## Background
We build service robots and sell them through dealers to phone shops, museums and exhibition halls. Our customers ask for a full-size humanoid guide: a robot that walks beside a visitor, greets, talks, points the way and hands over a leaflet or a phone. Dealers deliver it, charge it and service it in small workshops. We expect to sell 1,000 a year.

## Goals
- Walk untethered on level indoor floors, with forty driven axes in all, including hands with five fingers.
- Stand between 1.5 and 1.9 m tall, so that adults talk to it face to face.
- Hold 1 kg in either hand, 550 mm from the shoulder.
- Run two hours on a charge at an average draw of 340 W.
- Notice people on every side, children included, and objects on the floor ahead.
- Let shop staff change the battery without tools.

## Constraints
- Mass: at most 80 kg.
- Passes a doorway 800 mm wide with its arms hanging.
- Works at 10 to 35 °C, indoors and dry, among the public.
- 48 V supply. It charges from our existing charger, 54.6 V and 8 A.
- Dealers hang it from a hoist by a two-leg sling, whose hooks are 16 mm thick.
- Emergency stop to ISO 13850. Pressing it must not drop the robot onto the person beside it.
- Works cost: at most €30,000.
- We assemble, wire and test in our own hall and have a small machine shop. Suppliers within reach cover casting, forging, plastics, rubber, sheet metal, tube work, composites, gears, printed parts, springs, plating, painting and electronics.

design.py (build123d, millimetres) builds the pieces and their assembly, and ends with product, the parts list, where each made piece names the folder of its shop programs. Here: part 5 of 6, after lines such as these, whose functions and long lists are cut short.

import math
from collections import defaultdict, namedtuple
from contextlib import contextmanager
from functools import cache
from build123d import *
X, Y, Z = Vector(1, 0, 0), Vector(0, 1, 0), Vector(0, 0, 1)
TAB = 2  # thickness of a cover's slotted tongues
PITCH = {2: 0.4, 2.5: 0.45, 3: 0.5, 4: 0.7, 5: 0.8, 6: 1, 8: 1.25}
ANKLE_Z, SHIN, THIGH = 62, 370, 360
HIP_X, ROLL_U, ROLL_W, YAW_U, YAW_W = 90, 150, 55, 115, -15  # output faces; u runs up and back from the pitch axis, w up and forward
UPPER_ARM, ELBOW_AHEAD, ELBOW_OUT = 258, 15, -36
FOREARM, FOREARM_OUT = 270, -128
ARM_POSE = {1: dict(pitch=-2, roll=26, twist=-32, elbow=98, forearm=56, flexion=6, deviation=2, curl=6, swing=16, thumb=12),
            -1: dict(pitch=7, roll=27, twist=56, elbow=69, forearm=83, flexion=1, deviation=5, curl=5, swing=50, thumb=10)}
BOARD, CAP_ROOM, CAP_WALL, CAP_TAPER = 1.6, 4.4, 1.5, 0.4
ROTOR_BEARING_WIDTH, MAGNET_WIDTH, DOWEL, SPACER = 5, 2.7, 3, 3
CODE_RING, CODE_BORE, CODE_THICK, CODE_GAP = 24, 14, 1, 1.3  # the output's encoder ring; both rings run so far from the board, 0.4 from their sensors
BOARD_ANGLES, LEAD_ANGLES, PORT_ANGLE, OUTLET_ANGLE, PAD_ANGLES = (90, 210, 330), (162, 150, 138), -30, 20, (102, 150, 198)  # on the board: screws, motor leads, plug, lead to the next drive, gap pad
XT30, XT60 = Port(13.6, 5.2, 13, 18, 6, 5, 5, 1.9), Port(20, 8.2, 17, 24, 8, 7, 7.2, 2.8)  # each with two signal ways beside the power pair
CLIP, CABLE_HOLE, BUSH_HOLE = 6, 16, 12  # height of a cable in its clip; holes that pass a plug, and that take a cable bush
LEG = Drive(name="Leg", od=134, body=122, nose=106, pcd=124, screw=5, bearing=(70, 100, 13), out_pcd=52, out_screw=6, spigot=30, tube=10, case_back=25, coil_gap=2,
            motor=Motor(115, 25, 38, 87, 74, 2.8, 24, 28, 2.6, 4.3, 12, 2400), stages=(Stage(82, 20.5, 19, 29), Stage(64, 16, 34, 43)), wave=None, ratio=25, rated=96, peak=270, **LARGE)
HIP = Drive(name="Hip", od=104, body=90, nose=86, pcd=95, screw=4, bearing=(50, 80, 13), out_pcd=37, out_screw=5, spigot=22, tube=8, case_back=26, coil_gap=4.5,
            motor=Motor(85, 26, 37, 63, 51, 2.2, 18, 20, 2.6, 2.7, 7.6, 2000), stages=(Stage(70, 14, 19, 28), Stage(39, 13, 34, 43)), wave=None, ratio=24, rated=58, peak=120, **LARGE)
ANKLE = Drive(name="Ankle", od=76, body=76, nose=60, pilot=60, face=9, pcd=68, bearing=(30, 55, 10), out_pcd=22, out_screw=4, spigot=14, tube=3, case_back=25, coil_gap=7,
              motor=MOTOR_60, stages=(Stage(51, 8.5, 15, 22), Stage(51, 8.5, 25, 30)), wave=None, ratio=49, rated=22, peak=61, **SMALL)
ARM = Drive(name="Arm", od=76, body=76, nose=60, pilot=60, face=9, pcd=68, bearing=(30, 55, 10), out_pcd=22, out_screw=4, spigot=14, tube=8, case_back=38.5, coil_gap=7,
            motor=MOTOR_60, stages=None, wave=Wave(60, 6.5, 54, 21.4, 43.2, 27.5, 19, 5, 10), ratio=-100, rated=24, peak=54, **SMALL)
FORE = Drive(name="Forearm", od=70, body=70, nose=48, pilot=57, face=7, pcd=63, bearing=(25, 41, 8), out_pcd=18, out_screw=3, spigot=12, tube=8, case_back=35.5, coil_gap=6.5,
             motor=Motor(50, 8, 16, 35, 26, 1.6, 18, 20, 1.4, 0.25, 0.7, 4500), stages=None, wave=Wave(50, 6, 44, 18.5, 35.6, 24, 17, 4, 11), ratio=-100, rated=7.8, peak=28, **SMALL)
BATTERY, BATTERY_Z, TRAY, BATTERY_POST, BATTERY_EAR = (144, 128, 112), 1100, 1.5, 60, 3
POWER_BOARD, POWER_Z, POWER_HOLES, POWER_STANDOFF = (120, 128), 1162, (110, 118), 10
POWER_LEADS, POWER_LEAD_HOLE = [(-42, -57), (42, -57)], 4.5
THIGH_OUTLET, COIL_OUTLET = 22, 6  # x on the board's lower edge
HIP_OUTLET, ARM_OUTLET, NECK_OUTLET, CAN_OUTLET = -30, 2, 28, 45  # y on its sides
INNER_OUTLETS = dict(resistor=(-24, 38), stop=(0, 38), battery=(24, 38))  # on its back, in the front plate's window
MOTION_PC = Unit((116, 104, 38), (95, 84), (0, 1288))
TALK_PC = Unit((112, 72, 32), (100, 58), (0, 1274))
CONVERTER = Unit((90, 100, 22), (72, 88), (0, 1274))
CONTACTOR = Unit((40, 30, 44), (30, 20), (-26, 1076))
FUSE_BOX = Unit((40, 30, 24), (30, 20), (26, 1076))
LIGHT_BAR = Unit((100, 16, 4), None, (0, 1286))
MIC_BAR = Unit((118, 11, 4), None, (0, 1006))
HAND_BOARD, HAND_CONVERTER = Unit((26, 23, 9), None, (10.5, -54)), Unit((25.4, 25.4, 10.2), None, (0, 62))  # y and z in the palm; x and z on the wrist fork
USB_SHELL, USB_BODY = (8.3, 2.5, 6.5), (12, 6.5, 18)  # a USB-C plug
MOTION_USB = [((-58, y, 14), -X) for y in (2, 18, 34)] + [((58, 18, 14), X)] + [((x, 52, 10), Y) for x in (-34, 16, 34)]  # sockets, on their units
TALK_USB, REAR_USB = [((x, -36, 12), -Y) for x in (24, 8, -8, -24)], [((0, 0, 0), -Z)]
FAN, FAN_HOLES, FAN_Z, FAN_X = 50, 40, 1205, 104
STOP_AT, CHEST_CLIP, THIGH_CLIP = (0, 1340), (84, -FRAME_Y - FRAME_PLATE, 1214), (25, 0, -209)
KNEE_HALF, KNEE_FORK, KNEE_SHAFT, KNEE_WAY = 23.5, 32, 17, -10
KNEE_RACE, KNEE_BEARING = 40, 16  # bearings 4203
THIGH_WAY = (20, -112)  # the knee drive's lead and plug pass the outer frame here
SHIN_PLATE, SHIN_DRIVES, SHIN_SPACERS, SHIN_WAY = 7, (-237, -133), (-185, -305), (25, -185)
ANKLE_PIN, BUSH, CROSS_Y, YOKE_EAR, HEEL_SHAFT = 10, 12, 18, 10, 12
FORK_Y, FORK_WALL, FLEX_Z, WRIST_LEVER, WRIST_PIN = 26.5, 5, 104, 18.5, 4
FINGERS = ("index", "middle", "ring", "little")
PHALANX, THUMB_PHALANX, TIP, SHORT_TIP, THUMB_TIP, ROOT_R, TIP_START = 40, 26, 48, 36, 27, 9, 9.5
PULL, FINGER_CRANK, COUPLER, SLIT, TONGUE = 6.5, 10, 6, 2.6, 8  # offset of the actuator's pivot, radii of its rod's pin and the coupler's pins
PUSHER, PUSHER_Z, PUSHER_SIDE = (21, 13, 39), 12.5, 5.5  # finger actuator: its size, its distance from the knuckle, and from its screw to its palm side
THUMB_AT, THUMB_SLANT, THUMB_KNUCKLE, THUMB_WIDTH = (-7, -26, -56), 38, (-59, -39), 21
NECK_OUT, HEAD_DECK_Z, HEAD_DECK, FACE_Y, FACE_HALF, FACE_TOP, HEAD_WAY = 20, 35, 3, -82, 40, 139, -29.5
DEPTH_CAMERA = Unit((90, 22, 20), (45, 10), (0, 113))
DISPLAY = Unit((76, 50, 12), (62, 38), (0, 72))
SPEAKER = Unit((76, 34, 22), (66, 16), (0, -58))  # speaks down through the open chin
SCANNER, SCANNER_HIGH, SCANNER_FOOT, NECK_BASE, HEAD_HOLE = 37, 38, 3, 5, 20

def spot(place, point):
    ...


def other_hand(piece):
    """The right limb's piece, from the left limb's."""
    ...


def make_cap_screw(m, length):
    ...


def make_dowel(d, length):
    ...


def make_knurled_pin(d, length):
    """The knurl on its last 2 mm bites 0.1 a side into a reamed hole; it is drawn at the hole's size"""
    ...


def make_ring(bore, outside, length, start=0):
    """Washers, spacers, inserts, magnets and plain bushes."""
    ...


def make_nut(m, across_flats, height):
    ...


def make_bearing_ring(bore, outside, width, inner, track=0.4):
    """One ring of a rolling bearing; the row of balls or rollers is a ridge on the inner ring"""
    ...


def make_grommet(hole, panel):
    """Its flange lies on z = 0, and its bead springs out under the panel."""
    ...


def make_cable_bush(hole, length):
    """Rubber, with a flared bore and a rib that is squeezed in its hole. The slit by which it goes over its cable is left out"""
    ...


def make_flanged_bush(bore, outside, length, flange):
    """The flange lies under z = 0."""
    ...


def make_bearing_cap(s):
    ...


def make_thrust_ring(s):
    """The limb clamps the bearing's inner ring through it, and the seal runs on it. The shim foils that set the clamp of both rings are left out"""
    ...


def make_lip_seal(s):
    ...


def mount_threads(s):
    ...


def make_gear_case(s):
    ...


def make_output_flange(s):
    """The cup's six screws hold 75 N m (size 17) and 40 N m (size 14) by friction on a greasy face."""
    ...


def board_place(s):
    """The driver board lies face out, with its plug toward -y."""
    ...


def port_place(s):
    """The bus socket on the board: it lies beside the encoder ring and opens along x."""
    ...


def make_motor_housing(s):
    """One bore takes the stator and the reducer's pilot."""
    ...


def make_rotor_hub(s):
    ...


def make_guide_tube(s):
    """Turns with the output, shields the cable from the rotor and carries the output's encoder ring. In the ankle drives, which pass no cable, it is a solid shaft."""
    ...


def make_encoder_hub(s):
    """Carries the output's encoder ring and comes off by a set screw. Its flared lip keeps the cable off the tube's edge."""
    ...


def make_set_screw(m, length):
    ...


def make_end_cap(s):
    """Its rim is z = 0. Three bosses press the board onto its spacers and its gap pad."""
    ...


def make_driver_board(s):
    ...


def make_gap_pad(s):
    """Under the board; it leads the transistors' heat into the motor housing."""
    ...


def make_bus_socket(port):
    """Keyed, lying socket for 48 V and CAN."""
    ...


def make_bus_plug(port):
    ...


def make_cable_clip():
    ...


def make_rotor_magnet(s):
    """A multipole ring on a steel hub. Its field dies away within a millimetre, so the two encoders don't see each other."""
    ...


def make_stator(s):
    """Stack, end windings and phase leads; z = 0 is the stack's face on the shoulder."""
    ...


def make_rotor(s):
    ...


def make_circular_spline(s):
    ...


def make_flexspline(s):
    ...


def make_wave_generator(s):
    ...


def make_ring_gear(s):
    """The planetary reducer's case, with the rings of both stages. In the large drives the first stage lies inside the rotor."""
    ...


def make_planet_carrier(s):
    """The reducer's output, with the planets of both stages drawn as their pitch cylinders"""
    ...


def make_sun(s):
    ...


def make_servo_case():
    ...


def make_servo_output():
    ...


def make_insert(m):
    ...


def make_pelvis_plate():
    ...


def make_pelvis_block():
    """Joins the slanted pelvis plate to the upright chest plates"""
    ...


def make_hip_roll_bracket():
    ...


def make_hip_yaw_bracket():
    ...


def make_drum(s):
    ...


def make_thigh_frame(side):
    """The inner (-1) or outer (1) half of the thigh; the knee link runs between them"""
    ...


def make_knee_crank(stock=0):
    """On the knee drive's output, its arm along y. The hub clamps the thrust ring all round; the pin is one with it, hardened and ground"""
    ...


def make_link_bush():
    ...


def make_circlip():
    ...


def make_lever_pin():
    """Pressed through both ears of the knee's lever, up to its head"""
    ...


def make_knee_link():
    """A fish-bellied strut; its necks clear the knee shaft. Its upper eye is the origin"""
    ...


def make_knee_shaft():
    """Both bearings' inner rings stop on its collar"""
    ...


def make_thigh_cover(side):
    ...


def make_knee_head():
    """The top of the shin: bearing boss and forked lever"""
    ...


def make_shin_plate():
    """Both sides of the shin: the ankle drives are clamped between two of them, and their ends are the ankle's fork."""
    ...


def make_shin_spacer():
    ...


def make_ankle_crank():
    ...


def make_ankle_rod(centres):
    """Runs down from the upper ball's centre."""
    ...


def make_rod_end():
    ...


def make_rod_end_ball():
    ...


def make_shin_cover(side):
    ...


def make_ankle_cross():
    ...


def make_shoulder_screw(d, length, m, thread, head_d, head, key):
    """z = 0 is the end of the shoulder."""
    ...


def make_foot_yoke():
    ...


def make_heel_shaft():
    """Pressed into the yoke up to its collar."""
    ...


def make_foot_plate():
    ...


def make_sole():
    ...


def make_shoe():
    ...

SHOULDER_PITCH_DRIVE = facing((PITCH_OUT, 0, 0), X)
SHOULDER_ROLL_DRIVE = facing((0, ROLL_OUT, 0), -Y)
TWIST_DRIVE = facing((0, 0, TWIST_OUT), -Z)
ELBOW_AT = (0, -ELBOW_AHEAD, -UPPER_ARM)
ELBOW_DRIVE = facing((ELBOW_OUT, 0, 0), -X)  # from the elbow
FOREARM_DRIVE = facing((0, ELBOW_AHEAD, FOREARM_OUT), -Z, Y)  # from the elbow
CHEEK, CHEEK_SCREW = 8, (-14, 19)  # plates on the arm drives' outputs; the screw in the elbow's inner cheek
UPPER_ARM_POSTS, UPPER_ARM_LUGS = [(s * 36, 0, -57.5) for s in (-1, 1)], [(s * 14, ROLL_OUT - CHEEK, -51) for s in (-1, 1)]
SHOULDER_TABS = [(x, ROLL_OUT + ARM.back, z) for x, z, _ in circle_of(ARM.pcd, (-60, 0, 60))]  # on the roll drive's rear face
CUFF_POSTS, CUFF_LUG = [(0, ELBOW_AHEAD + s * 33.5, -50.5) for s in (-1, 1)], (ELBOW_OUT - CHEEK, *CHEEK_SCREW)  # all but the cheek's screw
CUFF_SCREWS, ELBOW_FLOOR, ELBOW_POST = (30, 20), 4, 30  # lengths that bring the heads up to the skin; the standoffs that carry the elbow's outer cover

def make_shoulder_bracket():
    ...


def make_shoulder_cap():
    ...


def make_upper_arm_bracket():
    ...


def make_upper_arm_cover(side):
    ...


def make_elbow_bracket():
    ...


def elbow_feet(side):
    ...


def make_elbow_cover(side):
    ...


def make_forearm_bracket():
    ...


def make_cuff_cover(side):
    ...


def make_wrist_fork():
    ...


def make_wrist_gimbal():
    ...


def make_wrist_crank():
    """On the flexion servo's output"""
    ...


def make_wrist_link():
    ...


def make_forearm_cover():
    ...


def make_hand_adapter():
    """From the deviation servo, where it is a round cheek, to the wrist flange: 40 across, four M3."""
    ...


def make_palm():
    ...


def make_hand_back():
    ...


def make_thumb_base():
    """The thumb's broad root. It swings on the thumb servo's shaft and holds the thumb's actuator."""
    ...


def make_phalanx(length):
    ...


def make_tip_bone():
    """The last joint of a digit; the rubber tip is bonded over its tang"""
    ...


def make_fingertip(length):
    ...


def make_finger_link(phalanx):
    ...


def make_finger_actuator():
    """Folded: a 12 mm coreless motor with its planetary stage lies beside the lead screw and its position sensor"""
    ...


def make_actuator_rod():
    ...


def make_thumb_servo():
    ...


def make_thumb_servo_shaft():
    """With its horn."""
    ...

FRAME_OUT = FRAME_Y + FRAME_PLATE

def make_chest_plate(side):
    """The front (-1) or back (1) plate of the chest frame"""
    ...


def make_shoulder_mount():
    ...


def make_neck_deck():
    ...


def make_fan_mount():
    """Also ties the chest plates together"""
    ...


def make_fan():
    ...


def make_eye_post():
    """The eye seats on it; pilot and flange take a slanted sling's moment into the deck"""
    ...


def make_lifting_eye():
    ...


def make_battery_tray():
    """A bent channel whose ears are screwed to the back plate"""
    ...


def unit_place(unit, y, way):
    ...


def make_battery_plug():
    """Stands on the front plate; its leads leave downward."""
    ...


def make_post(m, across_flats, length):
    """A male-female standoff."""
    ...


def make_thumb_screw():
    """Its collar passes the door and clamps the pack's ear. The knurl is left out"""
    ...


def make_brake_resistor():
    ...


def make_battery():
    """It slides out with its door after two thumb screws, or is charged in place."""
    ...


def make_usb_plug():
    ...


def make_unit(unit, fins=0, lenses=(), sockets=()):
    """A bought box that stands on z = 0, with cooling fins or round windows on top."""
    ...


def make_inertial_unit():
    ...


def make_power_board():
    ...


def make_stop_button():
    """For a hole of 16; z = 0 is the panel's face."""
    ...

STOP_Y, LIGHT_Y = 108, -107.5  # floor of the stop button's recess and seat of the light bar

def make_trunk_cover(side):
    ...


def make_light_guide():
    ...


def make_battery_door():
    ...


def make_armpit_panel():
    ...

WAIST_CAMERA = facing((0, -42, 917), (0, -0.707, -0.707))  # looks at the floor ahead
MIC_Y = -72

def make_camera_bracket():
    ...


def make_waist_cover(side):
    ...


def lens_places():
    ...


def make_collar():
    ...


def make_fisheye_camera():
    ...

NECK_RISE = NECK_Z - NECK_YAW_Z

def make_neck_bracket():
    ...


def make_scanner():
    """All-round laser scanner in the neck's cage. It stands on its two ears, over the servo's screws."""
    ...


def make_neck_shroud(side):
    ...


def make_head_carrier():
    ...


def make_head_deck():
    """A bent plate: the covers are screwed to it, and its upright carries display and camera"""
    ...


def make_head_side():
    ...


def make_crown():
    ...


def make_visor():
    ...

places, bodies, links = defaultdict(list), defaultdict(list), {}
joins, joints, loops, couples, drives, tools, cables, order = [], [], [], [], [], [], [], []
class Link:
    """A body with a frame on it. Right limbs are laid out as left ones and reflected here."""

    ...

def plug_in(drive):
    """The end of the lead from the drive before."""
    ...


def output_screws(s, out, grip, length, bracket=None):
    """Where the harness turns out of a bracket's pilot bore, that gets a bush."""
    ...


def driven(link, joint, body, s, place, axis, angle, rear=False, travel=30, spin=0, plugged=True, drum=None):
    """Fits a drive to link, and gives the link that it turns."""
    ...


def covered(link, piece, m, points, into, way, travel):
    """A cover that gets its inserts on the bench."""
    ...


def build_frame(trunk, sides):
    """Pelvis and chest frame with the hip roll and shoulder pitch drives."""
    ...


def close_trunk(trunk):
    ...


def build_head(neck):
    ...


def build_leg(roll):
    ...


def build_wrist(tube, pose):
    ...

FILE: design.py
def build_arm(shoulder):
    pose = ARM_POSE[shoulder.side]
    bracket = shoulder.keep("shoulder").put("Shoulder bracket", Rot(0, 180 * (shoulder.side < 0), 0), X)
    output_screws(ARM, shoulder.at(SHOULDER_PITCH_DRIVE), CHEEK, 16, bracket)
    upper = driven(shoulder, "shoulder roll", "upper arm", ARM, SHOULDER_ROLL_DRIVE, -Y, pose["roll"], travel=90, spin=-60, plugged=False).keep("upper arm")
    shoulder.put(shoulder.handed("Shoulder cap"), way=X, travel=120)
    shoulder.screws(3, 8, [Vector(p) + Y * TAB for p in SHOULDER_TABS], Y)
    plug_in(shoulder.prefix + "shoulder roll")
    with upper.bench("upper arm", -Y, 100):
        bracket = upper.put("Upper arm bracket")
        elbow = driven(upper, "arm twist", "elbow link", ARM, TWIST_DRIVE, Z, pose["twist"], rear=True, spin=180).keep("elbow link")
    output_screws(ARM, upper.at(SHOULDER_ROLL_DRIVE), CHEEK, 16, bracket)
    covered(upper, upper.handed("Upper arm cover front"), 3, UPPER_ARM_POSTS + UPPER_ARM_LUGS, -Y, -Y, 70)
    upper.screws(3, 12, [Vector(p) + Y * CHEEK for p in UPPER_ARM_LUGS], Y, 50)
    upper.put(upper.handed("Upper arm cover rear"), way=Y, travel=70)
    upper.screws(3, 8, [Vector(p) + Y * 3 for p in UPPER_ARM_POSTS], Y, 45)
    bracket = elbow.put(elbow.handed("Elbow bracket"), way=-Z)
    output_screws(ARM, elbow.at(TWIST_DRIVE), CHEEK, 16, bracket)
    cuff = driven(elbow.at(Pos(ELBOW_AT)), "elbow", "forearm cuff", ARM, ELBOW_DRIVE, -X, pose["elbow"], travel=60).keep("cuff")
    with elbow.bench("elbow cover outer", X, 90):
        elbow.inserts(3, elbow_feet(1), -X, elbow.put(elbow.handed("Elbow cover outer")))
        elbow.several("Elbow post", elbow_feet(1), -X)
    elbow.put(elbow.handed("Elbow cover inner"), way=-X, travel=50)
    elbow.bright_screws(16, [p - X * ELBOW_FLOOR for p in elbow_feet(-1)], -X)
    with cuff.bench("forearm", -X, 110):
        bracket = cuff.put(cuff.handed("Forearm bracket"))
        tube = driven(cuff, "forearm twist", "forearm", FORE, FOREARM_DRIVE, Z, pose["forearm"], rear=True).at(Pos(0, ELBOW_AHEAD, -FOREARM)).keep("forearm")
    output_screws(ARM, cuff.at(ELBOW_DRIVE), CHEEK, 16, bracket)
    covered(cuff, cuff.handed("Cuff cover outer"), 3, CUFF_POSTS, X, X, 70)
    cuff.put(cuff.handed("Cuff cover inner"), way=-X, travel=50)
    for p, length in zip(CUFF_POSTS + [CUFF_LUG], (*CUFF_SCREWS, 12)):
        cuff.bright_screws(length, [Vector(p) - X * (length - 5)], -X)
    build_wrist(tube, pose)


def build_robot():
    trunk = Link("trunk", Location()).keep("trunk")
    rolls, shoulders, neck = build_frame(trunk, [Link("trunk", Location(), side, prefix).keep("trunk") for side, prefix in ((1, "left "), (-1, "right "))])
    for roll in rolls:
        build_leg(roll)
    close_trunk(trunk)
    for shoulder in shoulders:
        build_arm(shoulder)
    build_head(neck)


# ================================================================ harness
THIGH_BUS, HIP_BUS, ARM_BUS, SERVO_BUS, MAIN_LEAD, KNEE_CORE, ARM_CORE, SIGNAL, FINGER_LEAD = 7, 5, 4, 3, 6, 3.4, 2.4, 2.5, 1


def corners_of(runs):
    return [(link.body, Vector(link.point(p))) for link, *points in runs for p in points]


def lay(d, marks, finish):
    ways = [(b - a).normalized() for (_, a), (_, b) in zip(marks, marks[1:])]
    through = [(*marks[0], ways[0])]
    for (body, corner), before, after in zip(marks[1:], ways, ways[1:]):
        reach = 3 * d * math.tan(math.radians(before.get_angle(after)) / 2)
        through += [(body, corner - before * reach, before), (body, corner + after * reach, after)] if reach > 0.3 else [(body, corner, after)]
    cables.append({"d": d, "finish": finish, "through": [[body, [round(v, 2) for v in p], [round(v, 3) for v in way]] for body, p, way in [*through, (*marks[-1], ways[-1])]]})


def cable(d, *runs, finish="black rubber"):
    """A cable round the corners of runs, each a link and points on it, with bends of three diameters' radius."""
    lay(d, corners_of(runs), finish)


def twin_lead(d, *runs):
    """Two leads side by side, the supply and its return, each with a signal core."""
    marks = corners_of(runs)
    ways = [(b - a).normalized() for (_, a), (_, b) in zip(marks, marks[1:])]
    asides = [aside := ways[0].cross(ways[1]).normalized() * (d / 2)]
    for before, after in zip(ways, ways[1:]):
        asides.append(mitre := aside - before * (aside.dot(after) / (1 + before.dot(after))))
        aside = mitre - after * mitre.dot(after)
    for s in (1, -1):
        lay(d, [(body, p + step * s) for (body, p), step in zip(marks, [*asides, aside])], "black rubber")


def plug_of(drive, straight):
    """The last, straight length of a lead, and its plug in a drive."""
    s, case, _ = links[drive + " drive"]
    back = s.port.socket + s.port.plug - s.port.entry
    return case.as_made().at(board_place(s) * port_place(s)), (back + straight, 0, s.port.height / 2), (back, 0, s.port.height / 2)


def outlet_of(drive, *corners):
    """Where the lead to the next drive is soldered to the board; corners: how far it is then from the axis and over the board."""
    s, case, _ = links[drive + " drive"]
    return case.as_made().at(board_place(s) * Rot(0, 0, OUTLET_ANGLE)), *[(r, 0, BOARD + z) for r, z in ((s.lead_r, 0), *corners)]


def bore_of(drive):
    """From a drive's board in a bow through the encoder hub's mouth into the guide tube."""
    s, *_ = links[drive + " drive"]
    aside, high = (-0.8, 11) if s is LEG else (-1, 9) if s is FORE else (-1.2, 10.4)
    return outlet_of(drive, (s.lead_r - 2.4, high), (aside, high), (aside, -40), (0, 10 - s.board_front))


def board_edge(x, y):
    """Where a lead leaves a lying plug of the power board."""
    return Vector(x, -FRAME_OUT - POWER_STANDOFF - 5, POWER_Z + y)


def usb_ends(place, sockets, straight):
    """For each plug of a unit, its lead's last corner and its end."""
    return [[spot(place, Vector(point) + way * (USB_BODY[2] + more)) for more in (straight, 0)] for point, way in sockets]


def wire_leg(side):
    trunk, roll, thigh, shin = (links[side + name] for name in ("trunk", "roll link", "thigh", "shin"))
    plug, bore = lambda name, straight: plug_of(side + name, straight), lambda name: bore_of(side + name)
    hips, legs = board_edge(POWER_BOARD[0] / 2, HIP_OUTLET), board_edge(THIGH_OUTLET, -POWER_BOARD[1] / 2)
    cable(HIP_BUS, (trunk, hips, hips + X * 32, (92, -54, 1062), (54, -56, 1024)), plug("hip roll", 18))
    cable(ARM_BUS, bore("hip roll"), (roll, (HIP_X, ROLL_U, 37), (HIP_X, ROLL_U + 28, 37)), plug("hip yaw", 26))
    loop = [(13, 22, 886), (13, 112, 906), (18, 104, 826)]  # hangs between the hips, and pays out for roll and yaw
    cable(THIGH_BUS, (trunk, legs, legs - Z * 130, *loop), plug("hip pitch", 30))
    twin_lead(KNEE_CORE, bore("hip pitch"), (thigh, (-1, 0, 0), (-1, 22, -50), (-1, *THIGH_WAY), (50, *THIGH_WAY), (84, 0, -80)), plug("knee crank", 20))
    x, y, z = Vector(THIGH_CLIP) + X * CLIP
    lane = KNEE_HALF - 5  # beside the lever, over the front of the knee
    slack = [(35, 40, -228), (33, 40, -255), (29, 12, -256), (lane, KNEE_WAY, -256)]  # pays out as the knee bends
    cable(ARM_BUS, outlet_of(side + "knee crank", (37, 7), (54, 0), (78, -24)), (thigh, (40, 36 * thigh.side, -130), (x, y, z + 30), (x, y, z - 18), *slack, (lane, KNEE_WAY, -316)),
          (shin, (lane, -30, 14), (lane, -28, -56), (36, -22, -63)), plug("inner ankle crank", 10))
    cable(ARM_BUS, outlet_of(side + "inner ankle crank", (18, 8.6), (-7, 8.6)), (shin, *[(u, SHIN_WAY[0], SHIN_WAY[1] + 10 * (u == 0)) for u in (42, 20, 0, -20, -41)]), plug("outer ankle crank", 8))


def wire_arm(side):
    trunk, shoulder, upper, elbow, cuff, tube, gimbal, hand = (links[side + name] for name in ("trunk", "shoulder", "upper arm", "elbow link", "cuff", "forearm", "gimbal", "hand"))
    plug, bore = lambda name, straight: plug_of(side + name, straight), lambda name: bore_of(side + name)
    x, y, z = Vector(CHEST_CLIP) - Y * CLIP
    start, s = board_edge(POWER_BOARD[0] / 2, ARM_OUTLET), trunk.side
    cable(ARM_BUS, (trunk, start, (x, start.Y, start.Z), (x, y, z - 16), (x, y, 1252), (x, -12, 1252), (x - 2, 0, 1280)), plug("shoulder pitch", 32))
    cable(ARM_BUS, bore("shoulder pitch"), (shoulder, (-47, 0, 0), (-42, 18, -14), (-40, 36, -16)), plug("shoulder roll", 16))
    cable(ARM_BUS, bore("shoulder roll"), (upper, (0, -51.5, 0), (-24 * s, -49, -34), (-24 * s, -46, -60)), plug("arm twist", 8))
    cable(ARM_BUS, bore("arm twist"), (elbow, (0, 0, -162), (20, -6, -195), (44, -10, -214)), plug("elbow", 7))
    beside = 13 + 24 * s  # the forearm bracket
    cable(ARM_BUS, bore("elbow"), (cuff, (-52, 0, 0), (-47.5, beside, -53), (-33, beside, -51)), plug("forearm twist", 5))
    twin_lead(ARM_CORE, bore("forearm twist"), (tube, (0, 0, 131), (0, -16.5, 123)))
    top, bottom = (HAND_CONVERTER.at[1] + k * HAND_CONVERTER.size[1] / 2 for k in (1, -1))
    cable(SERVO_BUS, (tube, (0, -16.5, 89), (0, -19, top)))
    cable(SERVO_BUS, (tube, (3, -16.5, FLEX_Z - 16), (3, -15, 80), (16, 16, 73), (14, 19, 47)), (gimbal, (-6, 0, 30), (-6, 0, 15)))  # its bow pays out as the wrist bends
    cable(SIGNAL, (gimbal, (-6, 0, -15), (-6, 0, -20)), (hand, (-1, 1, -28), (2, 2, -42), (13, 4, -47), (10, 14, -59), (-3, 13, -54)))  # CAN; its bow in the palm pays out as the wrist bends
    cable(2, (tube, (8, -21, bottom), (13, -22, 22)), (gimbal, (14, -22, -10), (10, -16, -19)), (hand, (1, -1.4, -24), (2, -1.4, -42), (12, -14, -49), (9, 3, -55), (-3, 7, -50)))  # 12 V, with a like bow
    rear = PUSHER_Z + PUSHER[2]
    for k, name in enumerate(FINGERS):
        lane, deep = (2, 5, 18, 21)[k], (3.5, 6.5, 3.5, 3.5)[k]
        twin_lead(FINGER_LEAD, (hand, (-3, lane, -55), (3.5, lane, -55), (deep, lane, -64)), (links[f"{side}{name} finger actuator"], (deep - 3, 0, rear + 4), (deep - 3, 0, rear)))
    twin_lead(FINGER_LEAD, (hand, (-3, 2, -50), (2, 2, -50), (-2.5, -9, -49)))
    twin_lead(FINGER_LEAD, (hand, (-3, -1, -66), (3, -1, -66), (3, -20, -66), (*THUMB_AT[:2], -66)), (links[side + "thumb actuator"], (-PULL - PUSHER_SIDE, 0, 45)))


def wire_trunk():
    trunk, neck, head = links["trunk"], links["neck"], links["head"]
    run = lambda d, *points, **more: cable(d, (trunk, *points), **more)
    half, low = POWER_BOARD[0] / 2, -POWER_BOARD[1] / 2
    inner = {name: [(x, y, POWER_Z + z) for y in (-30, -FRAME_OUT - POWER_STANDOFF)] for name, (x, z) in INNER_OUTLETS.items()}
    plus, minus = (board_edge(x, low) for x, _ in POWER_LEADS)
    run(MAIN_LEAD, (26, -28, 1117), (26, -28, 1091), finish="red rubber")  # battery + to the fuse
    run(MAIN_LEAD, (6, -28, 1076), (-6, -28, 1076), finish="red rubber")  # fuse to the contactor
    run(MAIN_LEAD, (-46, -12, 1074), (-66, -12, 1074), (-62, -64, 1074), plus, finish="red rubber")  # contactor to the power board
    run(MAIN_LEAD, (58, -25, 1117), (62, -25, 1074), (62, -65, 1074), minus)  # battery - to the power board
    run(SIGNAL, (24, -30, 1139), *inner["battery"])  # the pack's data and enable loop
    run(SIGNAL, (-46, -28, 1066), (-57, -28, 1066), (-57, -52, 1066), (-COIL_OUTLET, -50, 1074), board_edge(-COIL_OUTLET, low))  # contactor coil
    run(SERVO_BUS, (46, -28, 1067), (57, -28, 1067), (57, -53, 1067), (COIL_OUTLET, -50, 1074), board_edge(COIL_OUTLET, low), finish="red rubber")  # unswitched 48 V
    run(SERVO_BUS, (0, STOP_Y - 26, STOP_AT[1]), (0, -8, STOP_AT[1]), (0, -8, 1260), (0, -30, 1230), *inner["stop"])  # both contacts of the stop button
    run(ARM_BUS, (-25, -31, 1290), (-42, -31, 1290), *inner["resistor"])  # brake resistor
    supply, buses, nodding = board_edge(-half, NECK_OUTLET), board_edge(half, CAN_OUTLET), board_edge(half, NECK_OUTLET)
    run(ARM_BUS, supply, supply - X * 14, (-74, -59, 1244), (-74, 28, 1250), (-45, 28, 1250))  # converter's supply
    run(ARM_BUS, (45, 28, 1266), (73, 28, 1266), (73, -58, 1266), (58, -58, 1266))  # 12 V to the motion computer
    run(ARM_BUS, (45, 28, 1254), (72, 28, 1254), (72, 58, 1254), (56, 58, 1254))  # 12 V to the speech computer
    run(ARM_BUS, (-58, -58, 1266), (-73, -58, 1266), (-73, 58, 1266), (-56, 58, 1266))  # Ethernet
    run(ARM_BUS, buses, buses + X * 14, (74, -70, 1248), (58, -70, 1248))  # five CAN pairs
    motion = usb_ends(unit_place(MOTION_PC, -FRAME_OUT, -Y), MOTION_USB, 12)
    rising = [[(x, -76, 1092), (x - 78, -76, 1240), (x - 78, -76, end[0].Z - 12), *end] for x, end in zip((0, -5, -10), motion)]
    run(SIGNAL, (38, 0, 1038), (38, 0, 1028), (62, -28, 1036), (62, -68, 1040), *rising[0])  # inertial unit
    run(SERVO_BUS, *usb_ends(WAIST_CAMERA, REAR_USB, 8)[0][::-1], (-5, -60, 975), (-5, -62, 1050), *rising[1])  # floor camera
    run(SIGNAL, (-10, MIC_Y + 4, 1006), (-10, -58, 1006), (-10, -60, 1050), *rising[2])  # microphones
    run(SIGNAL, (0, LIGHT_Y + 4, 1286), (0, -92, 1286), (86, -86, 1306), *motion[3])  # light bar
    for s in (-1, 1):
        run(SIGNAL, (s * 45, 28, 1240), (s * 70, 22, 1240), (s * 109, 14, 1240), (s * 109, 14, FAN_Z + FAN / 2))  # fans
    for place, end in zip(sorted(lens_places(), key=lambda place: place.position.X), motion[4:]):
        run(2, spot(place, (0, 0, -18)), spot(place, (0, 0, -26)), *end)  # fisheye cameras
    run(SERVO_BUS, nodding, nodding + X * 16, (76, -50, 1236), (70, -18, 1236), (10, -18, 1290), (0, -20, 1404), (0, 0, 1404))  # neck yaw servo
    cable(SERVO_BUS, (trunk, (0, 30, 1404), (0, 44, 1404), (24, 44, 1418)), (neck, (28, 26, 12), (28, 26, 50), (-9, 0, 50), (-9, 0, NECK_RISE - 15)))  # neck pitch servo
    pillar = lambda x, y: (neck, (x, y, 16), (x, y, 48))  # behind a pillar of the cage, out of the scanner's view
    face = lambda x, unit: (head, (x, HEAD_WAY, 12), (x, HEAD_WAY, unit.at[1]), (0, FACE_Y + USB_BODY[2], unit.at[1]))
    onward = [[pillar(29, -25), face(3, DEPTH_CAMERA)], [pillar(25, -29), face(-3, DISPLAY)], [(neck, (-11, -37, 15), (-11, -SCANNER / 2, 15))], [pillar(-28, -27), (head, (-20, -28, 22), (-20, -41, 22))]]
    for (corner, end), x, runs in zip(usb_ends(unit_place(TALK_PC, FRAME_OUT, Y), TALK_USB, 28), (17, 11, -11, -17), onward):
        cable(SERVO_BUS, (trunk, end, corner, (x, -22, corner.Z), (x, -22, 1402)), *runs)  # camera, display, scanner and speaker


def lay_cables():
    wire_trunk()
    for side in ("left ", "right "):
        wire_leg(side)
        wire_arm(side)


def threads(holes):
    """The tapped holes of a bought unit."""
    return [{"male": False, "d": h.d, "pitch": PITCH[h.d], "from": list(h.at), "to": list(h.at + h.into * h.depth)} for h in holes]


def male(d, pitch, start, stop):
    return {"male": True, "d": d, "pitch": pitch, "from": [0, 0, start], "to": [0, 0, stop]}


def greeting():
    def limb(side, names, *angles):
        return {f"{side} {name}": angle for name, angle in zip(names, angles)}

    arm = ("shoulder pitch", "shoulder roll", "arm twist", "elbow", "forearm twist", "wrist flexion", "wrist deviation")
    leg = ("hip roll", "hip yaw", "hip pitch", "knee", "ankle pitch", "ankle roll")
    pointing = {f"left {name} finger": 60 for name in FINGERS[1:]}
    lifted, down = (3, -3, 28, 44, 14, 6), [0] * 6
    return [({**limb("right", arm, 50, 20, -25, 35, -60, -15, 22), "right thumb swing": -50, "neck yaw": -20}, 1),
            ({"right wrist deviation": -22, "neck pitch": 12}, 0.5),
            ({**limb("left", arm, 10, -6, 32, -35, 15, -15, 17), "left thumb swing": 25, **pointing, "right wrist deviation": 22, "neck pitch": 0}, 0.9),
            *[(limb(side, leg, *angles), 0.65) for side in ("left", "right") for angles in (lifted, down)],
            ({"right elbow": -45, "right wrist deviation": 0, "neck yaw": -48}, 1)]


def copies(name, piece):
    return [place * piece for place in places[name]]


if __name__ == "__main__":
    build_robot()
    lay_cables()
    assembly = Compound(children=[
        *copies("Leg rotor hub", make_rotor_hub(LEG)),  # Leg rotor hub
        *copies("Leg motor housing", make_motor_housing(LEG)),  # Leg motor housing
        *copies("Leg bearing cap", make_bearing_cap(LEG)),  # Leg bearing cap
        *copies("Leg thrust ring", make_thrust_ring(LEG)),  # Leg thrust ring
        *copies("Leg guide tube", make_guide_tube(LEG)),  # Leg guide tube
        *copies("Leg stator", make_stator(LEG)),  # Leg stator
        *copies("Leg rotor", make_rotor(LEG)),  # Leg rotor
        *copies("Leg output bearing outer ring", make_bearing_ring(*LEG.bearing, False)),  # Leg output bearing outer ring
        *copies("Leg output bearing inner ring", make_bearing_ring(*LEG.bearing, True)),  # Leg output bearing inner ring
        *copies("Leg lip seal", make_lip_seal(LEG)),  # Leg lip seal
        *copies("Hip rotor hub", make_rotor_hub(HIP)),  # Hip rotor hub
        *copies("Hip motor housing", make_motor_housing(HIP)),  # Hip motor housing
        *copies("Hip bearing cap", make_bearing_cap(HIP)),  # Hip bearing cap
        *copies("Hip thrust ring", make_thrust_ring(HIP)),  # Hip thrust ring
        *copies("Hip guide tube", make_guide_tube(HIP)),  # Hip guide tube
        *copies("Hip stator", make_stator(HIP)),  # Hip stator
        *copies("Hip rotor", make_rotor(HIP)),  # Hip rotor
        *copies("Hip output bearing outer ring", make_bearing_ring(*HIP.bearing, False)),  # Hip output bearing outer ring
        *copies("Hip output bearing inner ring", make_bearing_ring(*HIP.bearing, True)),  # Hip output bearing inner ring
        *copies("Hip lip seal", make_lip_seal(HIP)),  # Hip lip seal
        *copies("Ankle rotor hub", make_rotor_hub(ANKLE)),  # Ankle rotor hub
        *copies("Ankle encoder shaft", make_guide_tube(ANKLE)),  # Ankle encoder shaft
        *copies("Arm rotor hub", make_rotor_hub(ARM)),  # Arm rotor hub
        *copies("Arm motor housing", make_motor_housing(ARM)),  # Arm motor housing
        *copies("Arm bearing cap", make_bearing_cap(ARM)),  # Arm bearing cap
        *copies("Arm thrust ring", make_thrust_ring(ARM)),  # Arm thrust ring
        *copies("Arm guide tube", make_guide_tube(ARM)),  # Arm guide tube
        *copies("Arm stator", make_stator(ARM)),  # Arm stator
        *copies("Arm rotor", make_rotor(ARM)),  # Arm rotor
        *copies("Arm output bearing outer ring", make_bearing_ring(*ARM.bearing, False)),  # Arm output bearing outer ring
        *copies("Arm output bearing inner ring", make_bearing_ring(*ARM.bearing, True)),  # Arm output bearing inner ring
        *copies("Arm lip seal", make_lip_seal(ARM)),  # Arm lip seal
        *copies("Forearm rotor hub", make_rotor_hub(FORE)),  # Forearm rotor hub
        *copies("Forearm motor housing", make_motor_housing(FORE)),  # Forearm motor housing
        *copies("Forearm bearing cap", make_bearing_cap(FORE)),  # Forearm bearing cap
        *copies("Forearm thrust ring", make_thrust_ring(FORE)),  # Forearm thrust ring
        *copies("Forearm guide tube", make_guide_tube(FORE)),  # Forearm guide tube
        *copies("Forearm stator", make_stator(FORE)),  # Forearm stator
        *copies("Forearm rotor", make_rotor(FORE)),  # Forearm rotor
        *copies("Forearm output bearing outer ring", make_bearing_ring(*FORE.bearing, False)),  # Forearm output bearing outer ring
        *copies("Forearm output bearing inner ring", make_bearing_ring(*FORE.bearing, True)),  # Forearm output bearing inner ring
        *copies("Forearm lip seal", make_lip_seal(FORE)),  # Forearm lip seal
        *copies("Leg reducer case", make_ring_gear(LEG)),  # Leg reducer case
        *copies("Leg reducer carrier", make_planet_carrier(LEG)),  # Leg reducer carrier
        *copies("Leg reducer sun", make_sun(LEG)),  # Leg reducer sun
        *copies("Hip reducer case", make_ring_gear(HIP)),  # Hip reducer case
        *copies("Hip reducer carrier", make_planet_carrier(HIP)),  # Hip reducer carrier
        *copies("Hip reducer sun", make_sun(HIP)),  # Hip reducer sun
        *copies("Ankle reducer case", make_ring_gear(ANKLE)),  # Ankle reducer case
        *copies("Ankle reducer carrier", make_planet_carrier(ANKLE)),  # Ankle reducer carrier
        *copies("Ankle reducer sun", make_sun(ANKLE)),  # Ankle reducer sun
        *copies("Arm circular spline", make_circular_spline(ARM)),  # Arm circular spline
        *copies("Arm flexspline", make_flexspline(ARM)),  # Arm flexspline
        *copies("Arm wave generator", make_wave_generator(ARM)),  # Arm wave generator
        *copies("Arm gear case", make_gear_case(ARM)),  # Arm gear case
        *copies("Arm output flange", make_output_flange(ARM)),  # Arm output flange
        *copies("Forearm circular spline", make_circular_spline(FORE)),  # Forearm circular spline
        *copies("Forearm flexspline", make_flexspline(FORE)),  # Forearm flexspline
        *copies("Forearm wave generator", make_wave_generator(FORE)),  # Forearm wave generator
        *copies("Forearm gear case", make_gear_case(FORE)),  # Forearm gear case
        *copies("Forearm output flange", make_output_flange(FORE)),  # Forearm output flange
        *copies("Small rotor bearing outer ring", make_bearing_ring(ARM.shaft, ARM.race, ROTOR_BEARING_WIDTH, False)),  # Small rotor bearing outer ring
        *copies("Small rotor bearing inner ring", make_bearing_ring(ARM.shaft, ARM.race, ROTOR_BEARING_WIDTH, True)),  # Small rotor bearing inner ring
        *copies("Small rotor magnet", make_rotor_magnet(ARM)),  # Small rotor magnet
        *copies("Small end cap", make_end_cap(ARM)),  # Small end cap
        *copies("Small driver board", make_driver_board(ARM)),  # Small driver board
        *copies("Small bus socket", make_bus_socket(XT30)),  # Small bus socket
        *copies("Small bus plug", make_bus_plug(XT30)),  # Small bus plug
        *copies("Small gap pad", make_gap_pad(ARM)),  # Small gap pad
        *copies("Large rotor bearing outer ring", make_bearing_ring(LEG.shaft, LEG.race, ROTOR_BEARING_WIDTH, False)),  # Large rotor bearing outer ring
        *copies("Large rotor bearing inner ring", make_bearing_ring(LEG.shaft, LEG.race, ROTOR_BEARING_WIDTH, True)),  # Large rotor bearing inner ring
        *copies("Large rotor magnet", make_rotor_magnet(LEG)),  # Large rotor magnet
        *copies("Large end cap", make_end_cap(LEG)),  # Large end cap
        *copies("Large driver board", make_driver_board(LEG)),  # Large driver board
        *copies("Large bus socket", make_bus_socket(XT60)),  # Large bus socket
        *copies("Large bus plug", make_bus_plug(XT60)),  # Large bus plug
        *copies("Large gap pad", make_gap_pad(LEG)),  # Large gap pad
        *copies("Output magnet", make_ring(CODE_BORE, CODE_RING, CODE_THICK, -CODE_THICK)),  # Output magnet
        *copies("Encoder hub 3", make_encoder_hub(ANKLE)),  # Encoder hub 3
        *copies("Encoder hub 8", make_encoder_hub(ARM)),  # Encoder hub 8
        *copies("Encoder hub 10", make_encoder_hub(LEG)),  # Encoder hub 10
        *copies("Cable clip", make_cable_clip()),  # Cable clip
        *copies("Board spacer", make_ring(2.7, 5, SPACER)),  # Board spacer
        *copies("Pelvis block", make_pelvis_block()),  # Pelvis block
        *copies("Pelvis plate", make_pelvis_plate()),  # Pelvis plate
        *copies("Chest plate front", make_chest_plate(-1)),  # Chest plate front
        *copies("Chest plate back", make_chest_plate(1)),  # Chest plate back
        *copies("Shoulder mount", make_shoulder_mount()),  # Shoulder mount
        *copies("Neck deck", make_neck_deck()),  # Neck deck
        *copies("Fan mount", make_fan_mount()),  # Fan mount
        *copies("Eye post", make_eye_post()),  # Eye post
        *copies("Battery tray", make_battery_tray()),  # Battery tray
        *copies("Lifting eye", make_lifting_eye()),  # Lifting eye
        *copies("Fan", make_fan()),  # Fan
        *copies("Battery", make_battery()),  # Battery
        *copies("Battery plug", make_battery_plug()),  # Battery plug
        *copies("Battery post", make_post(4, 8, BATTERY_POST)),  # Battery post
        *copies("Elbow post", make_post(3, 5.5, ELBOW_POST)),  # Elbow post
        *copies("Thumb screw", make_thumb_screw()),  # Thumb screw
        *copies("Motion computer", make_unit(MOTION_PC, fins=12, sockets=MOTION_USB)),  # Motion computer
        *copies("Speech computer", make_unit(TALK_PC, fins=10, sockets=TALK_USB)),  # Speech computer
        *copies("Converter", make_unit(CONVERTER, fins=8)),  # Converter
        *copies("Contactor", make_unit(CONTACTOR)),  # Contactor
        *copies("Main fuse", make_unit(FUSE_BOX)),  # Main fuse
        *copies("Brake resistor", make_brake_resistor()),  # Brake resistor
        *copies("Speaker", make_unit(SPEAKER, lenses=[(-18, 28), (18, 28)])),  # Speaker
        *copies("Face display", make_unit(DISPLAY, sockets=REAR_USB)),  # Face display
        *copies("Scanner", make_scanner()),  # Scanner
        *copies("Depth camera", make_unit(DEPTH_CAMERA, lenses=[(-32, 9), (-12, 7), (12, 9), (32, 9)], sockets=REAR_USB)),  # Depth camera
        *copies("USB plug", make_usb_plug()),  # USB plug
        *copies("Microphone bar", make_unit(MIC_BAR)),  # Microphone bar
        *copies("Light bar", make_unit(LIGHT_BAR)),  # Light bar
        *copies("Hand controller", make_unit(HAND_BOARD)),  # Hand controller
        *copies("Hand converter", make_unit(HAND_CONVERTER)),  # Hand converter
        *copies("Inertial unit", make_inertial_unit()),  # Inertial unit
        *copies("Stop button", make_stop_button()),  # Stop button
        *copies("Stop button nut", make_nut(16, 20, 4)),  # Stop button nut
        *copies("Standoff", make_nut(3, 5.5, POWER_STANDOFF)),  # Standoff
        *copies("Power board", make_power_board()),  # Power board
        *copies("Chest cover", make_trunk_cover(-1)),  # Chest cover
        *copies("Back cover", make_trunk_cover(1)),  # Back cover
        *copies("Battery door", make_battery_door()),  # Battery door
        *copies("Light guide", make_light_guide()),  # Light guide
        *copies("Armpit panel left", make_armpit_panel()),  # Armpit panel left
        *copies("Armpit panel right", other_hand(make_armpit_panel())),  # Armpit panel right
        *copies("Waist cover front", make_waist_cover(-1)),  # Waist cover front
        *copies("Waist cover rear", make_waist_cover(1)),  # Waist cover rear
        *copies("Camera bracket", make_camera_bracket()),  # Camera bracket
        *copies("Collar", make_collar()),  # Collar
        *copies("Fisheye camera", make_fisheye_camera()),  # Fisheye camera
        *copies("Lens ring", make_nut(12, 15, 4)),  # Lens ring
        *copies("Servo case", make_servo_case()),  # Servo case
        *copies("Servo output", make_servo_output()),  # Servo output
        *copies("Neck bracket", make_neck_bracket()),  # Neck bracket
        *copies("Head carrier", make_head_carrier()),  # Head carrier
        *copies("Head deck", make_head_deck()),  # Head deck
        *copies("Neck shroud front", make_neck_shroud(-1)),  # Neck shroud front
        *copies("Neck shroud rear", make_neck_shroud(1)),  # Neck shroud rear
        *copies("Head side left", make_head_side()),  # Head side left
        *copies("Head side right", other_hand(make_head_side())),  # Head side right
        *copies("Crown", make_crown()),  # Crown
        *copies("Visor", make_visor()),  # Visor
        *copies("Hip roll bracket", make_hip_roll_bracket()),  # Hip roll bracket
        *copies("Hip yaw drum", make_drum(HIP)),  # Hip yaw drum
        *copies("Hip pitch drum", make_drum(LEG)),  # Hip pitch drum
        *copies("Hip yaw bracket left", make_hip_yaw_bracket()),  # Hip yaw bracket left
        *copies("Hip yaw bracket right", other_hand(make_hip_yaw_bracket())),  # Hip yaw bracket right
        *copies("Inner thigh frame left", make_thigh_frame(-1)),  # Inner thigh frame left
        *copies("Inner thigh frame right", other_hand(make_thigh_frame(-1))),  # Inner thigh frame right
        *copies("Outer thigh frame left", make_thigh_frame(1)),  # Outer thigh frame left
        *copies("Outer thigh frame right", other_hand(make_thigh_frame(1))),  # Outer thigh frame right
        *copies("Knee crank", make_knee_crank()),  # Knee crank
        *copies("Circlip 16", make_circlip()),  # Circlip 16
        *copies("Knee link", make_knee_link()),  # Knee link
        *copies("Link bush", make_link_bush()),  # Link bush
        *copies("Lever pin", make_lever_pin()),  # Lever pin
        *copies("Knee head", make_knee_head()),  # Knee head
        *copies("Knee shaft", make_knee_shaft()),  # Knee shaft
        *copies("Knee bearing outer ring", make_bearing_ring(KNEE_SHAFT, KNEE_RACE, KNEE_BEARING, False)),  # Knee bearing outer ring
        *copies("Knee bearing inner ring", make_bearing_ring(KNEE_SHAFT, KNEE_RACE, KNEE_BEARING, True)),  # Knee bearing inner ring
        *copies("Knee washer", make_ring(6.4, 24, 2)),  # Knee washer
        *copies("Thigh cover front left", make_thigh_cover(-1)),  # Thigh cover front left
        *copies("Thigh cover front right", other_hand(make_thigh_cover(-1))),  # Thigh cover front right
        *copies("Thigh cover rear left", make_thigh_cover(1)),  # Thigh cover rear left
        *copies("Thigh cover rear right", other_hand(make_thigh_cover(1))),  # Thigh cover rear right
        *copies("Shin plate", make_shin_plate()),  # Shin plate
        *copies("Shin spacer", make_shin_spacer()),  # Shin spacer
        *copies("Shin cover front", make_shin_cover(-1)),  # Shin cover front
        *copies("Shin cover rear left", make_shin_cover(1)),  # Shin cover rear left
        *copies("Shin cover rear right", other_hand(make_shin_cover(1))),  # Shin cover rear right
        *copies("Ankle crank", make_ankle_crank()),  # Ankle crank
        *copies("Short ankle rod", make_ankle_rod(SHIN + SHIN_DRIVES[0])),  # Short ankle rod
        *copies("Long ankle rod", make_ankle_rod(SHIN + SHIN_DRIVES[1])),  # Long ankle rod
        *copies("Rod end", make_rod_end()),  # Rod end
        *copies("Rod end ball", make_rod_end_ball()),  # Rod end ball
        *copies("Lock nut", make_nut(6, 10, 3)),  # Lock nut
        *copies("Ankle cross", make_ankle_cross()),  # Ankle cross
        *copies("Foot yoke", make_foot_yoke()),  # Foot yoke
        *copies("Heel shaft", make_heel_shaft()),  # Heel shaft
        *copies("Foot plate", make_foot_plate()),  # Foot plate
        *copies("Sole", make_sole()),  # Sole
        *copies("Shoe", make_shoe()),  # Shoe
        *copies("Ankle bush", make_flanged_bush(ANKLE_PIN, BUSH, 7, 18)),  # Ankle bush
        *copies("Shoulder screw", make_shoulder_screw(ANKLE_PIN, 10, 8, 10, 16, 5, 5)),  # Shoulder screw
        *copies("Shoulder bracket", make_shoulder_bracket()),  # Shoulder bracket
        *copies("Shoulder cap left", make_shoulder_cap()),  # Shoulder cap left
        *copies("Shoulder cap right", other_hand(make_shoulder_cap())),  # Shoulder cap right
        *copies("Upper arm bracket", make_upper_arm_bracket()),  # Upper arm bracket
        *copies("Upper arm cover front left", make_upper_arm_cover(-1)),  # Upper arm cover front left
        *copies("Upper arm cover front right", other_hand(make_upper_arm_cover(-1))),  # Upper arm cover front right
        *copies("Upper arm cover rear left", make_upper_arm_cover(1)),  # Upper arm cover rear left
        *copies("Upper arm cover rear right", other_hand(make_upper_arm_cover(1))),  # Upper arm cover rear right
        *copies("Elbow bracket left", make_elbow_bracket()),  # Elbow bracket left
        *copies("Elbow bracket right", other_hand(make_elbow_bracket())),  # Elbow bracket right
        *copies("Elbow cover inner left", make_elbow_cover(-1)),  # Elbow cover inner left
        *copies("Elbow cover inner right", other_hand(make_elbow_cover(-1))),  # Elbow cover inner right
        *copies("Elbow cover outer left", make_elbow_cover(1)),  # Elbow cover outer left
        *copies("Elbow cover outer right", other_hand(make_elbow_cover(1))),  # Elbow cover outer right
        *copies("Forearm bracket left", make_forearm_bracket()),  # Forearm bracket left
        *copies("Forearm bracket right", other_hand(make_forearm_bracket())),  # Forearm bracket right
        *copies("Cuff cover inner left", make_cuff_cover(-1)),  # Cuff cover inner left
        *copies("Cuff cover inner right", other_hand(make_cuff_cover(-1))),  # Cuff cover inner right
        *copies("Cuff cover outer left", make_cuff_cover(1)),  # Cuff cover outer left
        *copies("Cuff cover outer right", other_hand(make_cuff_cover(1))),  # Cuff cover outer right
        *copies("Wrist fork", make_wrist_fork()),  # Wrist fork
        *copies("Wrist gimbal left", make_wrist_gimbal()),  # Wrist gimbal left
        *copies("Wrist gimbal right", other_hand(make_wrist_gimbal())),  # Wrist gimbal right
        *copies("Wrist crank", make_wrist_crank()),  # Wrist crank
        *copies("Wrist link", make_wrist_link()),  # Wrist link
        *copies("Forearm cover", make_forearm_cover()),  # Forearm cover

        *copies("Hand adapter", make_hand_adapter()),  # Hand adapter
        *copies("Wrist bush", make_flanged_bush(WRIST_PIN, 5.5, 6, 9)),  # Wrist bush
        *copies("Link screw", make_shoulder_screw(WRIST_PIN, 2.5, 3, 4, 6, 2, 2)),  # Link screw
        *copies("Palm left", make_palm()),  # Palm left
        *copies("Palm right", other_hand(make_palm())),  # Palm right
        *copies("Hand back left", make_hand_back()),  # Hand back left
        *copies("Hand back right", other_hand(make_hand_back())),  # Hand back right
        *copies("Thumb base", make_thumb_base()),  # Thumb base
        *copies("Phalanx", make_phalanx(PHALANX)),  # Phalanx
        *copies("Thumb phalanx", make_phalanx(THUMB_PHALANX)),  # Thumb phalanx
        *copies("Tip bone", make_tip_bone()),  # Tip bone
        *copies("Fingertip", make_fingertip(TIP)),  # Fingertip
        *copies("Short fingertip", make_fingertip(SHORT_TIP)),  # Short fingertip
        *copies("Thumb tip", make_fingertip(THUMB_TIP)),  # Thumb tip
        *copies("Finger link", make_finger_link(PHALANX)),  # Finger link
        *copies("Thumb link", make_finger_link(THUMB_PHALANX)),  # Thumb link
        *copies("Finger actuator", make_finger_actuator()),  # Finger actuator
        *copies("Finger actuator rod", make_actuator_rod()),  # Finger actuator rod
        *copies("Thumb servo", make_thumb_servo()),  # Thumb servo
        *copies("Thumb servo shaft", make_thumb_servo_shaft()),  # Thumb servo shaft
        *copies("Dowel 3x6", make_dowel(3, 6)),  # Dowel 3x6
        *copies("Dowel 4x12", make_dowel(4, 12)),  # Dowel 4x12
        *copies("Dowel 5x16", make_dowel(5, 16)),  # Dowel 5x16
        *copies("Dowel 8x16", make_dowel(8, 16)),  # Dowel 8x16
        *copies("Insert M2.5", make_insert(2.5)),  # Insert M2.5
        *copies("Insert M3", make_insert(3)),  # Insert M3
        *copies("Insert M4", make_insert(4)),  # Insert M4
        *copies("Set screw M2x3", make_set_screw(2, 3)),  # Set screw M2x3
        *copies("Screw M2x6", make_cap_screw(2, 6)),  # Screw M2x6
        *copies("Screw M2.5x8", make_cap_screw(2.5, 8)),  # Screw M2.5x8
        *copies("Screw M2.5x12", make_cap_screw(2.5, 12)),  # Screw M2.5x12
        *copies("Screw M2.5x16", make_cap_screw(2.5, 16)),  # Screw M2.5x16
        *copies("Screw M2.5x20", make_cap_screw(2.5, 20)),  # Screw M2.5x20
        *copies("Screw M3x6", make_cap_screw(3, 6)),  # Screw M3x6
        *copies("Screw M3x8", make_cap_screw(3, 8)),  # Screw M3x8
        *copies("Screw M3x10", make_cap_screw(3, 10)),  # Screw M3x10
        *copies("Screw M3x12", make_cap_screw(3, 12)),  # Screw M3x12
        *copies("Screw M3x14", make_cap_screw(3, 14)),  # Screw M3x14
        *copies("Screw M3x16", make_cap_screw(3, 16)),  # Screw M3x16
        *copies("Screw M3x25", make_cap_screw(3, 25)),  # Screw M3x25
        *copies("Screw M3x40", make_cap_screw(3, 40)),  # Screw M3x40
        *copies("Bright screw M3x6", make_cap_screw(3, 6)),  # Bright screw M3x6
        *copies("Bright screw M3x12", make_cap_screw(3, 12)),  # Bright screw M3x12
        *copies("Bright screw M3x16", make_cap_screw(3, 16)),  # Bright screw M3x16
        *copies("Bright screw M3x20", make_cap_screw(3, 20)),  # Bright screw M3x20
        *copies("Bright screw M3x30", make_cap_screw(3, 30)),  # Bright screw M3x30
        *copies("Screw M4x6", make_cap_screw(4, 6)),  # Screw M4x6
        *copies("Screw M4x8", make_cap_screw(4, 8)),  # Screw M4x8
        *copies("Screw M4x10", make_cap_screw(4, 10)),  # Screw M4x10
        *copies("Screw M4x12", make_cap_screw(4, 12)),  # Screw M4x12
        *copies("Screw M4x16", make_cap_screw(4, 16)),  # Screw M4x16
        *copies("Screw M4x25", make_cap_screw(4, 25)),  # Screw M4x25
        *copies("Screw M5x10", make_cap_screw(5, 10)),  # Screw M5x10
        *copies("Screw M5x12", make_cap_screw(5, 12)),  # Screw M5x12
        *copies("Screw M5x16", make_cap_screw(5, 16)),  # Screw M5x16
        *copies("Screw M5x20", make_cap_screw(5, 20)),  # Screw M5x20
        *copies("Screw M6x12", make_cap_screw(6, 12)),  # Screw M6x12
        *copies("Screw M6x16", make_cap_screw(6, 16)),  # Screw M6x16
        *copies("Screw M6x25", make_cap_screw(6, 25)),  # Screw M6x25
        *copies("Grommet 16x7", make_grommet(16, 7)),  # Grommet 16x7
        *copies("Grommet 20x3", make_grommet(20, 3)),  # Grommet 20x3
        *copies("Grommet 20x4", make_grommet(20, 4)),  # Grommet 20x4
        *copies("Grommet 24x3", make_grommet(24, 3)),  # Grommet 24x3
        *copies("Pivot pin 4x12", make_dowel(4, 12)),  # Pivot pin 4x12
        *copies("Pivot pin 10x55", make_dowel(10, 55)),  # Pivot pin 10x55
        *copies("Knurled pin 2x8", make_knurled_pin(2, 8)),  # Knurled pin 2x8
        *copies("Knurled pin 2x16", make_knurled_pin(2, 16)),  # Knurled pin 2x16
        *copies("Knurled pin 2x20", make_knurled_pin(2, 20)),  # Knurled pin 2x20
        *copies("Knurled pin 2x78", make_knurled_pin(2, 78)),  # Knurled pin 2x78
        *copies("Knurled pin 3x16", make_knurled_pin(3, 16)),  # Knurled pin 3x16
        *copies("Knurled pin 3x20", make_knurled_pin(3, 20)),  # Knurled pin 3x20
        *copies("Knurled pin 3x78", make_knurled_pin(3, 78)),  # Knurled pin 3x78
        *copies("Cable bush 12x4", make_cable_bush(12, 4)),  # Cable bush 12x4
        *copies("Cable bush 14x6", make_cable_bush(14, 6)),  # Cable bush 14x6
        *copies("Cable bush 22x10", make_cable_bush(22, 10)),  # Cable bush 22x10
        *copies("Cable bush 30x6", make_cable_bush(30, 6)),  # Cable bush 30x6
    ])
    product = {
        "name": "Humanoid guide robot",
        "yearly": 1000,
        "pieces": {
            "Leg rotor hub": {"folder": "leg_rotor_hub", "material": "aluminium 7075-T6", "finish": "aluminium"},
            "Leg motor housing": {"folder": "leg_motor_housing", "material": "aluminium 7075-T6", "finish": "black anodised aluminium"},
            "Leg bearing cap": {"folder": "leg_bearing_cap", "material": "aluminium 7075-T6", "finish": "black anodised aluminium"},
            "Leg thrust ring": {"folder": "leg_thrust_ring", "material": "stainless steel 303", "finish": "steel"},
            "Leg guide tube": {"folder": "leg_guide_tube", "material": "stainless steel 304", "finish": "steel"},
            "Leg stator": {"bought": "frameless torque motor 115 x 25, bore 74, 4.3 N m, wound for 2400 rpm at 48 V", "material": "laminated silicon steel and copper", "finish": "copper", "grams": 921},
            "Leg rotor": {"bought": "frameless torque motor 115 x 25, bore 74, 4.3 N m, wound for 2400 rpm at 48 V", "material": "steel ring with neodymium magnets", "finish": "nickel", "grams": 330},
            "Leg output bearing outer ring": {"bought": "crossed roller bearing 70 x 100 x 13", "material": "bearing steel", "finish": "ground steel", "grams": 190},
            "Leg output bearing inner ring": {"bought": "crossed roller bearing 70 x 100 x 13", "material": "bearing steel", "finish": "ground steel", "grams": 160},
            "Leg lip seal": {"bought": "lip seal 75 x 96 x 2, NBR, moulded to order", "material": "rubber NBR", "finish": "black rubber"},
            "Hip rotor hub": {"folder": "hip_rotor_hub", "material": "aluminium 7075-T6", "finish": "aluminium"},
            "Hip motor housing": {"folder": "hip_motor_housing", "material": "aluminium 7075-T6", "finish": "black anodised aluminium"},
            "Hip bearing cap": {"folder": "hip_bearing_cap", "material": "aluminium 7075-T6", "finish": "black anodised aluminium"},
            "Hip thrust ring": {"folder": "hip_thrust_ring", "material": "stainless steel 303", "finish": "steel"},
            "Hip guide tube": {"folder": "hip_guide_tube", "material": "stainless steel 304", "finish": "steel"},
            "Hip stator": {"bought": "frameless torque motor 85 x 26, bore 51, 2.7 N m, wound for 2000 rpm at 48 V", "material": "laminated silicon steel and copper", "finish": "copper", "grams": 520},
            "Hip rotor": {"bought": "frameless torque motor 85 x 26, bore 51, 2.7 N m, wound for 2000 rpm at 48 V", "material": "steel ring with neodymium magnets", "finish": "nickel", "grams": 212},
            "Hip output bearing outer ring": {"bought": "crossed roller bearing 50 x 80 x 13", "material": "bearing steel", "finish": "ground steel", "grams": 150},
            "Hip output bearing inner ring": {"bought": "crossed roller bearing 50 x 80 x 13", "material": "bearing steel", "finish": "ground steel", "grams": 120},
            "Hip lip seal": {"bought": "lip seal 55 x 76 x 2, NBR, moulded to order", "material": "rubber NBR", "finish": "black rubber"},
            "Ankle rotor hub": {"folder": "ankle_rotor_hub", "material": "aluminium 7075-T6", "finish": "aluminium"},
            "Ankle encoder shaft": {"folder": "ankle_encoder_shaft", "material": "stainless steel 304", "finish": "steel"},
            "Arm rotor hub": {"folder": "arm_rotor_hub", "material": "aluminium 7075-T6", "finish": "aluminium"},
            "Arm motor housing": {"folder": "arm_motor_housing", "material": "aluminium 7075-T6", "finish": "black anodised aluminium"},
            "Arm bearing cap": {"folder": "arm_bearing_cap", "material": "aluminium 7075-T6", "finish": "black anodised aluminium"},
            "Arm thrust ring": {"folder": "arm_thrust_ring", "material": "stainless steel 303", "finish": "steel"},
            "Arm guide tube": {"folder": "arm_guide_tube", "material": "stainless steel 304", "finish": "steel"},
            "Arm stator": {"bought": "frameless torque motor 60 x 10, bore 33, 0.5 N m, wound for 4000 rpm at 48 V", "material": "laminated silicon steel and copper", "finish": "copper", "grams": 140},
            "Arm rotor": {"bought": "frameless torque motor 60 x 10, bore 33, 0.5 N m, wound for 4000 rpm at 48 V", "material": "steel ring with neodymium magnets", "finish": "nickel", "grams": 54},
            "Arm output bearing outer ring": {"bought": "crossed roller bearing 30 x 55 x 10", "material": "bearing steel", "finish": "ground steel", "grams": 72},
            "Arm output bearing inner ring": {"bought": "crossed roller bearing 30 x 55 x 10", "material": "bearing steel", "finish": "ground steel", "grams": 48},
            "Arm lip seal": {"bought": "lip seal 35 x 51 x 2, NBR, moulded to order", "material": "rubber NBR", "finish": "black rubber"},
            "Forearm rotor hub": {"folder": "forearm_rotor_hub", "material": "aluminium 7075-T6", "finish": "aluminium"},
            "Forearm motor housing": {"folder": "forearm_motor_housing", "material": "aluminium 7075-T6", "finish": "black anodised aluminium"},
            "Forearm bearing cap": {"folder": "forearm_bearing_cap", "material": "aluminium 7075-T6", "finish": "black anodised aluminium"},
            "Forearm thrust ring": {"folder": "forearm_thrust_ring", "material": "stainless steel 303", "finish": "steel"},
            "Forearm guide tube": {"folder": "forearm_guide_tube", "material": "stainless steel 304", "finish": "steel"},
            "Forearm stator": {"bought": "frameless torque motor 50 x 8, bore 26, 0.25 N m, wound for 4500 rpm at 48 V", "material": "laminated silicon steel and copper", "finish": "copper", "grams": 85},
            "Forearm rotor": {"bought": "frameless torque motor 50 x 8, bore 26, 0.25 N m, wound for 4500 rpm at 48 V", "material": "steel ring with neodymium magnets", "finish": "nickel", "grams": 33},
            "Forearm output bearing outer ring": {"bought": "crossed roller bearing 25 x 41 x 8", "material": "bearing steel", "finish": "ground steel", "grams": 29},
            "Forearm output bearing inner ring": {"bought": "crossed roller bearing 25 x 41 x 8", "material": "bearing steel", "finish": "ground steel", "grams": 21},
            "Forearm lip seal": {"bought": "lip seal 30 x 37 x 2, NBR, moulded to order", "material": "rubber NBR", "finish": "black rubber"},
            "Leg reducer case": {"bought": "planetary reducer, two stages, 25 to 1, 270 N m peak", "material": "aluminium with steel rings", "finish": "blackened steel", "grams": 330, "threads": threads(mount_threads(LEG))},
